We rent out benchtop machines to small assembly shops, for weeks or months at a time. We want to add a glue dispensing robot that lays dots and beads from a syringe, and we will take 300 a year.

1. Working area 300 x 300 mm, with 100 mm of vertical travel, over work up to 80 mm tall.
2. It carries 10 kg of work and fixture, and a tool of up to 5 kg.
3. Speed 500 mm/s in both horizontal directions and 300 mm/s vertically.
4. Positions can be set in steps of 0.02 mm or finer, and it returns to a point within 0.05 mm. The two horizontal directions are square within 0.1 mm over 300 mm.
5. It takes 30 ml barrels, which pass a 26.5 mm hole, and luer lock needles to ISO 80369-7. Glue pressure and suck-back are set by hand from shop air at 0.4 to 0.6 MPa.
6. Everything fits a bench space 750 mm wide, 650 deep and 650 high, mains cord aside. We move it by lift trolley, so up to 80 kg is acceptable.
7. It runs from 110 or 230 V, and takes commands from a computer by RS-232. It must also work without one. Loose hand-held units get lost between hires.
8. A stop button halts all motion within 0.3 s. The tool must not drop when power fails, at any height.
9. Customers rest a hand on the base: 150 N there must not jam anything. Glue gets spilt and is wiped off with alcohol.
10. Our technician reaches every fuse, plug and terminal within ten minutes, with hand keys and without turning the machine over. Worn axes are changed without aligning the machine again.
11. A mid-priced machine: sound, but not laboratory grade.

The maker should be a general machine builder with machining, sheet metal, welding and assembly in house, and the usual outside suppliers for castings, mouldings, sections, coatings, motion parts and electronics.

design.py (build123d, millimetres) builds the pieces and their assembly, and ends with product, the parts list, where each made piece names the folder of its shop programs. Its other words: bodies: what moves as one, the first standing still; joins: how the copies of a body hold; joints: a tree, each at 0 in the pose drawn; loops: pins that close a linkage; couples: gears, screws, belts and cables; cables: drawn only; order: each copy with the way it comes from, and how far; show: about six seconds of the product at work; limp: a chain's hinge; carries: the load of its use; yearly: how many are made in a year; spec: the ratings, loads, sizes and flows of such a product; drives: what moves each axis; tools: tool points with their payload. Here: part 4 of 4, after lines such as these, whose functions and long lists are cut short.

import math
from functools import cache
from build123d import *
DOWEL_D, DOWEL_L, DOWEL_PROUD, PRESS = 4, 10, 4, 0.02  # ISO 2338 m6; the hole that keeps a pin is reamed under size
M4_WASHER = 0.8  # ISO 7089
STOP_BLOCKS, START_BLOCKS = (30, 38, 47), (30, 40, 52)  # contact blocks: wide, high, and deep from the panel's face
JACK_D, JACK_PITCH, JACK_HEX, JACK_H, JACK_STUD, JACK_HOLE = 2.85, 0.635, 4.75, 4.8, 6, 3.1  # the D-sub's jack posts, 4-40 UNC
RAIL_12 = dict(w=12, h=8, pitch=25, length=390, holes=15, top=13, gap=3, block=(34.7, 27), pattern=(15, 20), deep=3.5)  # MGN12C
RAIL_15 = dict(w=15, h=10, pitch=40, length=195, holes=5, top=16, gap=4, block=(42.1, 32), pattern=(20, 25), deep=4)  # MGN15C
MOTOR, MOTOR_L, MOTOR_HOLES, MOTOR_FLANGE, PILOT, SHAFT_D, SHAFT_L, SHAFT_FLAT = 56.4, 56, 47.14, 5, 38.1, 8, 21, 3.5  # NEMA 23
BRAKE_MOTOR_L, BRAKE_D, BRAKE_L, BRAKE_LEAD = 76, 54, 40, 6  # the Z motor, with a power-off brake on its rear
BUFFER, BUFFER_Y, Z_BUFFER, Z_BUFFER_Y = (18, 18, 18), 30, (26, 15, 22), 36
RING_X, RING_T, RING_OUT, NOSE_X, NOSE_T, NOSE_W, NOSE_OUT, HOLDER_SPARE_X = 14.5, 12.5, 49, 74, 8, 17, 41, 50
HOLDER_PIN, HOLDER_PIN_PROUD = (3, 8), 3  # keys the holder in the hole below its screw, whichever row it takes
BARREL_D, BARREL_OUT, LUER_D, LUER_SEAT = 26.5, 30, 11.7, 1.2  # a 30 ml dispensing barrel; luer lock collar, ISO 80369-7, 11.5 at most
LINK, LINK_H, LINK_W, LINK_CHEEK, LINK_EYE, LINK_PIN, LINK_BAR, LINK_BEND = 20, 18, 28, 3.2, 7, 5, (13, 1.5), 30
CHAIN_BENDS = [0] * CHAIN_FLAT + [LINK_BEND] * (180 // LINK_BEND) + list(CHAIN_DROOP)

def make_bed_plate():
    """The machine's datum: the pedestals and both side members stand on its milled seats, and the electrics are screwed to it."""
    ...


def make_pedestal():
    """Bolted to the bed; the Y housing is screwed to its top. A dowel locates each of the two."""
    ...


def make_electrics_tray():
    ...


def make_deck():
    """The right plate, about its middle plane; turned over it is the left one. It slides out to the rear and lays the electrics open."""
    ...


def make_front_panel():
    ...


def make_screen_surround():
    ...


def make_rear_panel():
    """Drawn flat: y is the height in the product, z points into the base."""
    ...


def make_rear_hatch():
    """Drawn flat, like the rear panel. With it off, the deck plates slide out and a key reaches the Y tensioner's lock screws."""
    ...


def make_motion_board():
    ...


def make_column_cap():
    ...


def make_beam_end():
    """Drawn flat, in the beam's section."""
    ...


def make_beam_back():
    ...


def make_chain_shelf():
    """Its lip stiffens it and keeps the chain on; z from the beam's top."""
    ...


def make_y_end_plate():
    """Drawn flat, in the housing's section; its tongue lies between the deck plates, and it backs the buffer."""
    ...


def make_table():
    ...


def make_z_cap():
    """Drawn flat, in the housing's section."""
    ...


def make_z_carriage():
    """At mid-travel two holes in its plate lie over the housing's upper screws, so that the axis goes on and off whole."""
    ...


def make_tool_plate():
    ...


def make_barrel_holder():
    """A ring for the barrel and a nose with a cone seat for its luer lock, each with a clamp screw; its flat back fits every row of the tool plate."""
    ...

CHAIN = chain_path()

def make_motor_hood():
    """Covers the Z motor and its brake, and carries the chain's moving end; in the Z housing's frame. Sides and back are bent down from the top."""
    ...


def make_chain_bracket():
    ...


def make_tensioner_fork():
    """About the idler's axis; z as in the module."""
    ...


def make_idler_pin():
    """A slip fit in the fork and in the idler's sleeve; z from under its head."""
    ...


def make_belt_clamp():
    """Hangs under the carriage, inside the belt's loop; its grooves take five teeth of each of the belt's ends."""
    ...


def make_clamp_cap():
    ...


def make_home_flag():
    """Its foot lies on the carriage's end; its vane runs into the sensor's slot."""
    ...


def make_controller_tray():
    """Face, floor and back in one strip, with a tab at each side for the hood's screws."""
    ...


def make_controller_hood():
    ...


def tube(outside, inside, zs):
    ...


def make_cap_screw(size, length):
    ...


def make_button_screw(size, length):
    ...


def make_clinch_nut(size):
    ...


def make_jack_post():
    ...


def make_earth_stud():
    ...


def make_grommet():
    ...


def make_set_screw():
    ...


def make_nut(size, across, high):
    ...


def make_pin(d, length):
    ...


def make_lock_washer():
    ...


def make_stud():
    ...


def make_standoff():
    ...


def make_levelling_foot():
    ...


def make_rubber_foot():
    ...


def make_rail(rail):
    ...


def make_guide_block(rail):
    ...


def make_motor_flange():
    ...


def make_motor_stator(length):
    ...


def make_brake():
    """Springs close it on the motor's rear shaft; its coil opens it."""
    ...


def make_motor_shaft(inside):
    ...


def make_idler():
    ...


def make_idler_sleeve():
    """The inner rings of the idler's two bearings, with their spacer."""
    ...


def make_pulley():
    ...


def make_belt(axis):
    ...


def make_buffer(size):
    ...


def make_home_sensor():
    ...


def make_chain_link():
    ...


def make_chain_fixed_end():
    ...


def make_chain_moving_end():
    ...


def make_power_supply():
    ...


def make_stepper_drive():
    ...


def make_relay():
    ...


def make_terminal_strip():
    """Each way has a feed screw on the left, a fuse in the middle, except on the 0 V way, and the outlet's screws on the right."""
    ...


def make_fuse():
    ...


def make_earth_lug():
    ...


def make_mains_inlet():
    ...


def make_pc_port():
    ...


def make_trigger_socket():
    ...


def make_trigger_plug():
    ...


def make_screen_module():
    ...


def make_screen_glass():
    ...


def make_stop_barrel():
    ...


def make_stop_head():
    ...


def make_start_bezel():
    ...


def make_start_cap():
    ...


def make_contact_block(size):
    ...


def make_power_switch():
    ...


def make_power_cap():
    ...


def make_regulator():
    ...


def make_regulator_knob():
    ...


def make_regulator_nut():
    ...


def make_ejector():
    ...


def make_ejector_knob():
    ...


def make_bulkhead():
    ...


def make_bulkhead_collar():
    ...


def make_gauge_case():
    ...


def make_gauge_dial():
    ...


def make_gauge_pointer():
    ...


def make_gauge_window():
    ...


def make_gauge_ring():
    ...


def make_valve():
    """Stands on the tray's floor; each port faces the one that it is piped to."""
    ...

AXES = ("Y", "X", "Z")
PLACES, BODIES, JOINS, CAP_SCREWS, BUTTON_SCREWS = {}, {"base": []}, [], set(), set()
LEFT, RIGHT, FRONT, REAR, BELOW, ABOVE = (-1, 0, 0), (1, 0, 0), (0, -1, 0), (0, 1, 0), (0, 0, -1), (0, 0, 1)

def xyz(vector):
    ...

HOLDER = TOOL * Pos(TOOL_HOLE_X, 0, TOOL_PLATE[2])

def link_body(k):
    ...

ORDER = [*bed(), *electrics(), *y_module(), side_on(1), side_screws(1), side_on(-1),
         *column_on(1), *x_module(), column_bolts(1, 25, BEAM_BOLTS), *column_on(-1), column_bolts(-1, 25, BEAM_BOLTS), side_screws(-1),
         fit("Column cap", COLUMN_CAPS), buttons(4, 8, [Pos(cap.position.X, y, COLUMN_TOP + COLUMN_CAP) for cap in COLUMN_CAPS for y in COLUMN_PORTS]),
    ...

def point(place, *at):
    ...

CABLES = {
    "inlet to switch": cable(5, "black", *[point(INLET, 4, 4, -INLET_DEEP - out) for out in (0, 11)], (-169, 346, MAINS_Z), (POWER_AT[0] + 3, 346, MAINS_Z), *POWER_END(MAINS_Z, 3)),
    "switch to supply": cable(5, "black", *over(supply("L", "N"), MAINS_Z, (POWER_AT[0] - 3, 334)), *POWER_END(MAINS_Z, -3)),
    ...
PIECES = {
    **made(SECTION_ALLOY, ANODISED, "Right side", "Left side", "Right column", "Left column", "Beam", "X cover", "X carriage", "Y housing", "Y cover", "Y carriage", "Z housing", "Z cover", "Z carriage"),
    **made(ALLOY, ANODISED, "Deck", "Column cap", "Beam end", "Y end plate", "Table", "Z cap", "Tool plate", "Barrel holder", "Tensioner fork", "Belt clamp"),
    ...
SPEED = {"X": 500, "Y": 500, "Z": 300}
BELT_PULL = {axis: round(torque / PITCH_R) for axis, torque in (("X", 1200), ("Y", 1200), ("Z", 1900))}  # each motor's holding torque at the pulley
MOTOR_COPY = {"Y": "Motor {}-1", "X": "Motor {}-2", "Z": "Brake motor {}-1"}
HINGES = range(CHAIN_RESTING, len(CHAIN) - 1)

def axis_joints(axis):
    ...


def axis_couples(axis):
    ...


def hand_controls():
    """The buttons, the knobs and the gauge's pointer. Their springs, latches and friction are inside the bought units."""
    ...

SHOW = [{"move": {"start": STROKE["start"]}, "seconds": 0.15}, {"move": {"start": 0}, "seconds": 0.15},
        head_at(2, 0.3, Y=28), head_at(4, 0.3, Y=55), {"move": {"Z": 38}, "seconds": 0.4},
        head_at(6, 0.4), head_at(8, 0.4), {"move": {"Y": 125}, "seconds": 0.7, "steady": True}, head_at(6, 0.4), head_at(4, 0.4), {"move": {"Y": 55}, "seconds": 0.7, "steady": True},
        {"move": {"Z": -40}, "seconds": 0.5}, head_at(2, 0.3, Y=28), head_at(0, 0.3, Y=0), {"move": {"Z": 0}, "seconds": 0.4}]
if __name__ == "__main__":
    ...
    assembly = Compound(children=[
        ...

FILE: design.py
        *[place * make_z_carriage() for place in PLACES["Z carriage"]],  # Z carriage
        *[place * make_deck() for place in PLACES["Deck"]],  # Deck
        *[place * make_column_cap() for place in PLACES["Column cap"]],  # Column cap
        *[place * make_beam_end() for place in PLACES["Beam end"]],  # Beam end
        *[place * make_table() for place in PLACES["Table"]],  # Table
        *[place * make_z_cap() for place in PLACES["Z cap"]],  # Z cap
        *[place * make_tool_plate() for place in PLACES["Tool plate"]],  # Tool plate

        *[place * make_barrel_holder() for place in PLACES["Barrel holder"]],  # Barrel holder
        *[place * make_tensioner_fork() for place in PLACES["Tensioner fork"]],  # Tensioner fork
        *[place * make_idler_pin() for place in PLACES["Idler pin"]],  # Idler pin
        *[place * make_belt_clamp() for place in PLACES["Belt clamp"]],  # Belt clamp
        *[place * make_beam_back() for place in PLACES["Beam back"]],  # Beam back
        *[place * make_chain_shelf() for place in PLACES["Chain shelf"]],  # Chain shelf
        *[place * make_bed_plate() for place in PLACES["Bed plate"]],  # Bed plate
        *[place * make_pedestal() for place in PLACES["Pedestal"]],  # Pedestal
        *[place * make_electrics_tray() for place in PLACES["Electrics tray"]],  # Electrics tray
        *[place * make_chain_bracket() for place in PLACES["Chain bracket"]],  # Chain bracket
        *[place * make_clamp_cap() for place in PLACES["Clamp cap"]],  # Clamp cap
        *[place * make_front_panel() for place in PLACES["Front panel"]],  # Front panel
        *[place * make_rear_panel() for place in PLACES["Rear panel"]],  # Rear panel
        *[place * make_rear_hatch() for place in PLACES["Rear hatch"]],  # Rear hatch
        *[place * make_y_end_plate() for place in PLACES["Y end plate"]],  # Y end plate
        *[place * make_motor_hood() for place in PLACES["Motor hood"]],  # Motor hood
        *[place * make_home_flag() for place in PLACES["Home flag"]],  # Home flag
        *[place * make_controller_tray() for place in PLACES["Controller tray"]],  # Controller tray
        *[place * make_controller_hood() for place in PLACES["Controller hood"]],  # Controller hood
        *[place * make_screen_surround() for place in PLACES["Screen surround"]],  # Screen surround
        *[place * make_motion_board() for place in PLACES["Motion board"]],  # Motion board
        *[place * make_cap_screw(3, 6) for place in PLACES["Cap screw M3x6"]],  # Cap screw M3x6
        *[place * make_cap_screw(3, 10) for place in PLACES["Cap screw M3x10"]],  # Cap screw M3x10
        *[place * make_cap_screw(3, 12) for place in PLACES["Cap screw M3x12"]],  # Cap screw M3x12
        *[place * make_cap_screw(3, 16) for place in PLACES["Cap screw M3x16"]],  # Cap screw M3x16
        *[place * make_cap_screw(4, 8) for place in PLACES["Cap screw M4x8"]],  # Cap screw M4x8
        *[place * make_cap_screw(4, 12) for place in PLACES["Cap screw M4x12"]],  # Cap screw M4x12
        *[place * make_cap_screw(4, 16) for place in PLACES["Cap screw M4x16"]],  # Cap screw M4x16
        *[place * make_cap_screw(4, 20) for place in PLACES["Cap screw M4x20"]],  # Cap screw M4x20
        *[place * make_cap_screw(5, 10) for place in PLACES["Cap screw M5x10"]],  # Cap screw M5x10
        *[place * make_cap_screw(5, 12) for place in PLACES["Cap screw M5x12"]],  # Cap screw M5x12
        *[place * make_cap_screw(6, 12) for place in PLACES["Cap screw M6x12"]],  # Cap screw M6x12
        *[place * make_cap_screw(6, 20) for place in PLACES["Cap screw M6x20"]],  # Cap screw M6x20
        *[place * make_cap_screw(6, 25) for place in PLACES["Cap screw M6x25"]],  # Cap screw M6x25
        *[place * make_cap_screw(8, 70) for place in PLACES["Cap screw M8x70"]],  # Cap screw M8x70
        *[place * make_button_screw(3, 5) for place in PLACES["Button screw M3x5"]],  # Button screw M3x5
        *[place * make_button_screw(3, 6) for place in PLACES["Button screw M3x6"]],  # Button screw M3x6
        *[place * make_button_screw(3, 8) for place in PLACES["Button screw M3x8"]],  # Button screw M3x8
        *[place * make_button_screw(3, 10) for place in PLACES["Button screw M3x10"]],  # Button screw M3x10
        *[place * make_button_screw(3, 12) for place in PLACES["Button screw M3x12"]],  # Button screw M3x12
        *[place * make_button_screw(4, 6) for place in PLACES["Button screw M4x6"]],  # Button screw M4x6
        *[place * make_button_screw(4, 8) for place in PLACES["Button screw M4x8"]],  # Button screw M4x8
        *[place * make_button_screw(4, 16) for place in PLACES["Button screw M4x16"]],  # Button screw M4x16
        *[place * make_set_screw() for place in PLACES["Set screw"]],  # Set screw
        *[place * make_nut(3, 5.5, 2.4) for place in PLACES["Nut M3"]],  # Nut M3
        *[place * make_nut(4, 7, 3.2) for place in PLACES["Nut M4"]],  # Nut M4
        *[place * make_stud() for place in PLACES["Screen stud"]],  # Screen stud
        *[place * make_nut(8, 13, 6.8) for place in PLACES["Nut M8"]],  # Nut M8
        *[place * tube(9, 4.3, (0, M4_WASHER)) for place in PLACES["Washer M4"]],  # Washer M4
        *[place * make_clinch_nut(3) for place in PLACES["Clinch nut"]],  # Clinch nut
        *[place * make_clinch_nut(4) for place in PLACES["Clinch nut M4"]],  # Clinch nut M4
        *[place * make_earth_stud() for place in PLACES["Earth stud"]],  # Earth stud
        *[place * make_grommet() for place in PLACES["Grommet"]],  # Grommet
        *[place * make_pin(DOWEL_D, DOWEL_L) for place in PLACES["Dowel"]],  # Dowel
        *[place * make_pin(DOWEL_D, 20) for place in PLACES["Long dowel"]],  # Long dowel
        *[place * make_pin(*HOLDER_PIN) for place in PLACES["Holder pin"]],  # Holder pin
        *[place * make_lock_washer() for place in PLACES["Lock washer"]],  # Lock washer
        *[place * make_standoff() for place in PLACES["Standoff"]],  # Standoff
        *[place * make_levelling_foot() for place in PLACES["Levelling foot"]],  # Levelling foot
        *[place * make_rubber_foot() for place in PLACES["Controller foot"]],  # Controller foot
        *[place * make_rail(RAIL_12) for place in PLACES["Rail 12"]],  # Rail 12
        *[place * make_rail(RAIL_15) for place in PLACES["Rail 15"]],  # Rail 15
        *[place * make_guide_block(RAIL_12) for place in PLACES["Guide block 12"]],  # Guide block 12
        *[place * make_guide_block(RAIL_15) for place in PLACES["Guide block 15"]],  # Guide block 15
        *[place * make_motor_stator(MOTOR_L) for place in PLACES["Motor stator"]],  # Motor stator
        *[place * make_motor_flange() for place in PLACES["Motor flange"]],  # Motor flange
        *[place * make_motor_shaft(MOTOR_L - 1) for place in PLACES["Motor shaft"]],  # Motor shaft
        *[place * make_motor_stator(BRAKE_MOTOR_L) for place in PLACES["Brake motor stator"]],  # Brake motor stator
        *[place * make_motor_flange() for place in PLACES["Brake motor flange"]],  # Brake motor flange
        *[place * make_motor_shaft(BRAKE_MOTOR_L + BRAKE_L - 3) for place in PLACES["Brake motor shaft"]],  # Brake motor shaft
        *[place * make_brake() for place in PLACES["Brake"]],  # Brake
        *[place * make_pulley() for place in PLACES["Pulley"]],  # Pulley
        *[place * make_idler() for place in PLACES["Idler"]],  # Idler
        *[place * make_idler_sleeve() for place in PLACES["Idler sleeve"]],  # Idler sleeve
        *[place * make_belt("X") for place in PLACES["Long belt"]],  # Long belt
        *[place * make_belt("Z") for place in PLACES["Short belt"]],  # Short belt
        *[place * make_buffer(BUFFER) for place in PLACES["Buffer"]],  # Buffer
        *[place * make_buffer(Z_BUFFER) for place in PLACES["Z buffer"]],  # Z buffer
        *[place * make_home_sensor() for place in PLACES["Home sensor"]],  # Home sensor
        *[place * make_chain_link() for place in PLACES["Chain link"]],  # Chain link
        *[place * make_chain_fixed_end() for place in PLACES["Chain fixed end"]],  # Chain fixed end
        *[place * make_chain_moving_end() for place in PLACES["Chain moving end"]],  # Chain moving end
        *[place * make_power_supply() for place in PLACES["Power supply"]],  # Power supply
        *[place * make_stepper_drive() for place in PLACES["Stepper drive"]],  # Stepper drive
        *[place * make_relay() for place in PLACES["Stop relay"]],  # Stop relay
        *[place * make_terminal_strip() for place in PLACES["Terminal strip"]],  # Terminal strip
        *[place * make_fuse() for place in PLACES["Fuse 3 A"]],  # Fuse 3 A
        *[place * make_fuse() for place in PLACES["Fuse 2 A"]],  # Fuse 2 A
        *[place * make_earth_lug() for place in PLACES["Earth lug"]],  # Earth lug
        *[place * make_mains_inlet() for place in PLACES["Mains inlet"]],  # Mains inlet
        *[place * make_pc_port() for place in PLACES["PC port"]],  # PC port
        *[place * make_jack_post() for place in PLACES["Jack post"]],  # Jack post
        *[place * make_nut(JACK_D, JACK_HEX, 1.6) for place in PLACES["Jack nut"]],  # Jack nut
        *[place * make_trigger_socket() for place in PLACES["Trigger socket"]],  # Trigger socket
        *[place * make_nut(12, 14, 2) for place in PLACES["Trigger nut"]],  # Trigger nut
        *[place * make_trigger_plug() for place in PLACES["Trigger plug"]],  # Trigger plug
        *[place * make_screen_module() for place in PLACES["Screen module"]],  # Screen module
        *[place * make_screen_glass() for place in PLACES["Screen glass"]],  # Screen glass
        *[place * make_stop_barrel() for place in PLACES["Stop barrel"]],  # Stop barrel
        *[place * make_stop_head() for place in PLACES["Stop head"]],  # Stop head
        *[place * make_nut(22, 26, 5) for place in PLACES["Stop nut"]],  # Stop nut
        *[place * make_contact_block(STOP_BLOCKS) for place in PLACES["Stop contacts"]],  # Stop contacts
        *[place * make_start_bezel() for place in PLACES["Start bezel"]],  # Start bezel
        *[place * make_start_cap() for place in PLACES["Start cap"]],  # Start cap
        *[place * make_nut(22, 26, 5) for place in PLACES["Start nut"]],  # Start nut
        *[place * make_contact_block(START_BLOCKS) for place in PLACES["Start contacts"]],  # Start contacts
        *[place * make_power_switch() for place in PLACES["Power switch"]],  # Power switch
        *[place * make_power_cap() for place in PLACES["Power cap"]],  # Power cap
        *[place * make_nut(16, 18, 3) for place in PLACES["Power nut"]],  # Power nut
        *[place * make_regulator() for place in PLACES["Regulator"]],  # Regulator
        *[place * make_regulator_knob() for place in PLACES["Regulator knob"]],  # Regulator knob
        *[place * make_regulator_nut() for place in PLACES["Regulator nut"]],  # Regulator nut
        *[place * make_ejector() for place in PLACES["Ejector"]],  # Ejector
        *[place * make_ejector_knob() for place in PLACES["Ejector knob"]],  # Ejector knob
        *[place * make_nut(12, 14, 2.5) for place in PLACES["Ejector nut"]],  # Ejector nut
        *[place * make_bulkhead() for place in PLACES["Bulkhead union"]],  # Bulkhead union
        *[place * make_bulkhead_collar() for place in PLACES["Bulkhead collar"]],  # Bulkhead collar
        *[place * make_nut(14, 17, 4) for place in PLACES["Bulkhead nut"]],  # Bulkhead nut
        *[place * make_gauge_case() for place in PLACES["Gauge case"]],  # Gauge case
        *[place * make_gauge_dial() for place in PLACES["Gauge dial"]],  # Gauge dial
        *[place * make_gauge_pointer() for place in PLACES["Gauge pointer"]],  # Gauge pointer
        *[place * make_gauge_window() for place in PLACES["Gauge window"]],  # Gauge window
        *[place * make_gauge_ring() for place in PLACES["Gauge ring"]],  # Gauge ring
        *[place * make_valve() for place in PLACES["Valve"]],  # Valve
    ])

product = {
    "name": "Benchtop three-axis glue dispensing robot",
    "yearly": 300,
    "pieces": PIECES,
    "bodies": BODIES,
    "joins": JOINS,
    "joints": [*[joint for axis in AXES for joint in axis_joints(axis)], *hand_controls(),
               *[{"name": f"chain {k + 1}", "type": "hinge", "on": link_body(k - 1), "moves": link_body(k), "at": xyz(CHAIN[k].position), "axis": list(REAR),
                  "range": [-CHAIN_BENDS[k], LINK_BEND - CHAIN_BENDS[k]], "limp": True} for k in HINGES]],
    "loops": [{"between": [link_body(len(CHAIN) - 2), "head"], "at": xyz(CHAIN[-1].position), "axis": list(REAR)}],
    "couples": [couple for axis in AXES for couple in axis_couples(axis)],
    # Rated is half the motor's holding pull. X and Y hold 126 N and give about 68 N at 500 mm/s; with full payload Y asks 40 N and X 36 N at 3 m/s2.
    # Z holds 199 N and gives about 140 N at 300 mm/s; slide and payload weigh 58 N and ask 76 N at 2 m/s2. Its brake holds 157 N.
    "drives": [{"joint": axis, "by": [MOTOR_COPY[axis].format(part) for part in ("stator", "shaft")], "rated": BELT_PULL[axis] // 2, "peak": BELT_PULL[axis], "speed": SPEED[axis],
                "brake": axis == "Z"} for axis in AXES],
    "tools": [{"on": "Barrel holder-1", "at": point(HOLDER, NOSE_X + NOSE_T, 0, BARREL_OUT), "payload_kg": 5}],
    "carries": [{"on": ["Table-1"], "newtons": 100}],
    # Mains, 110 or 230 V, 4 A: fused and filtered inlet, two-pole power switch, power supply.
    # Earth: from the inlet to screws in the rear panel and the bed, and from the bed to the supply and the console's stud. The frame is bonded by its screws.
    # 24 V, 14.6 A from the power supply, by 2.5 mm2 wires to the terminal strip, where each branch of 0.5 mm2 has its fuse.
    # Unswitched, fuse 2 A: motion board, 0.7 A. Through the stop relay (30 A), fuses 3 A: three drives, 2 A each.
    # 5 V, 0.5 A and 3.3 V, 0.15 A: regulators on the motion board, for its processor and the drives' opto inputs.
    # X, Y and Z motors, 2.8 A a phase: one 4.2 A drive each, by "X motor", "Y motor" and "Z motor" (4 x 0.5 mm2); step, direction and enable by "X steps" and so on.
    # No encoders: the axes count steps from their home sensors (24 V, opto inputs, by "X home" and so on).
    # Z brake, 24 V 0.19 A: a MOSFET on the board, by "brake". It is opened only while the Z drive is enabled and "monitor" reads that drive's fused 24 V.
    # Stop button, by "stop", category 1: one contact cuts the brake, the valve and the relay's feed; the other is an opto input, on which the axes ramp down in 0.17 s.
    # A timer on the board, separate from its processor, keeps the relay in for 0.2 s; then it cuts the drives, whatever the processor does. The board closes it again only after a reset.
    # Start button: opto input, by "start". Screen: 24 V and RS-232, by "screen". Computer: RS-232, by "pc". The only fan is the power supply's own.
    # Glue valve, 24 V 0.2 A: a MOSFET on the board, by "valve output", "trigger" and "valve coil".
    # Each pin-out on the board has a keyed JST plug of its own: VH 2 for the 24 V leads from the strip; XH 2 for coils, 3 for home sensors, 4 for drives, 5 for the screen; PH 2 for start, 3 for pc, 4 for stop.
    # Air, by the blue 4 mm tubes: inlet, regulator and gauge, valve, outlet. At rest the valve joins the outlet to the ejector. Barrel, needle and hose are the user's.
    "cables": list(CABLES.values()),
    "order": ORDER,
    "show": SHOW,
    "spec": {"grams": 70000, "volts": 230, "watts": 350}}
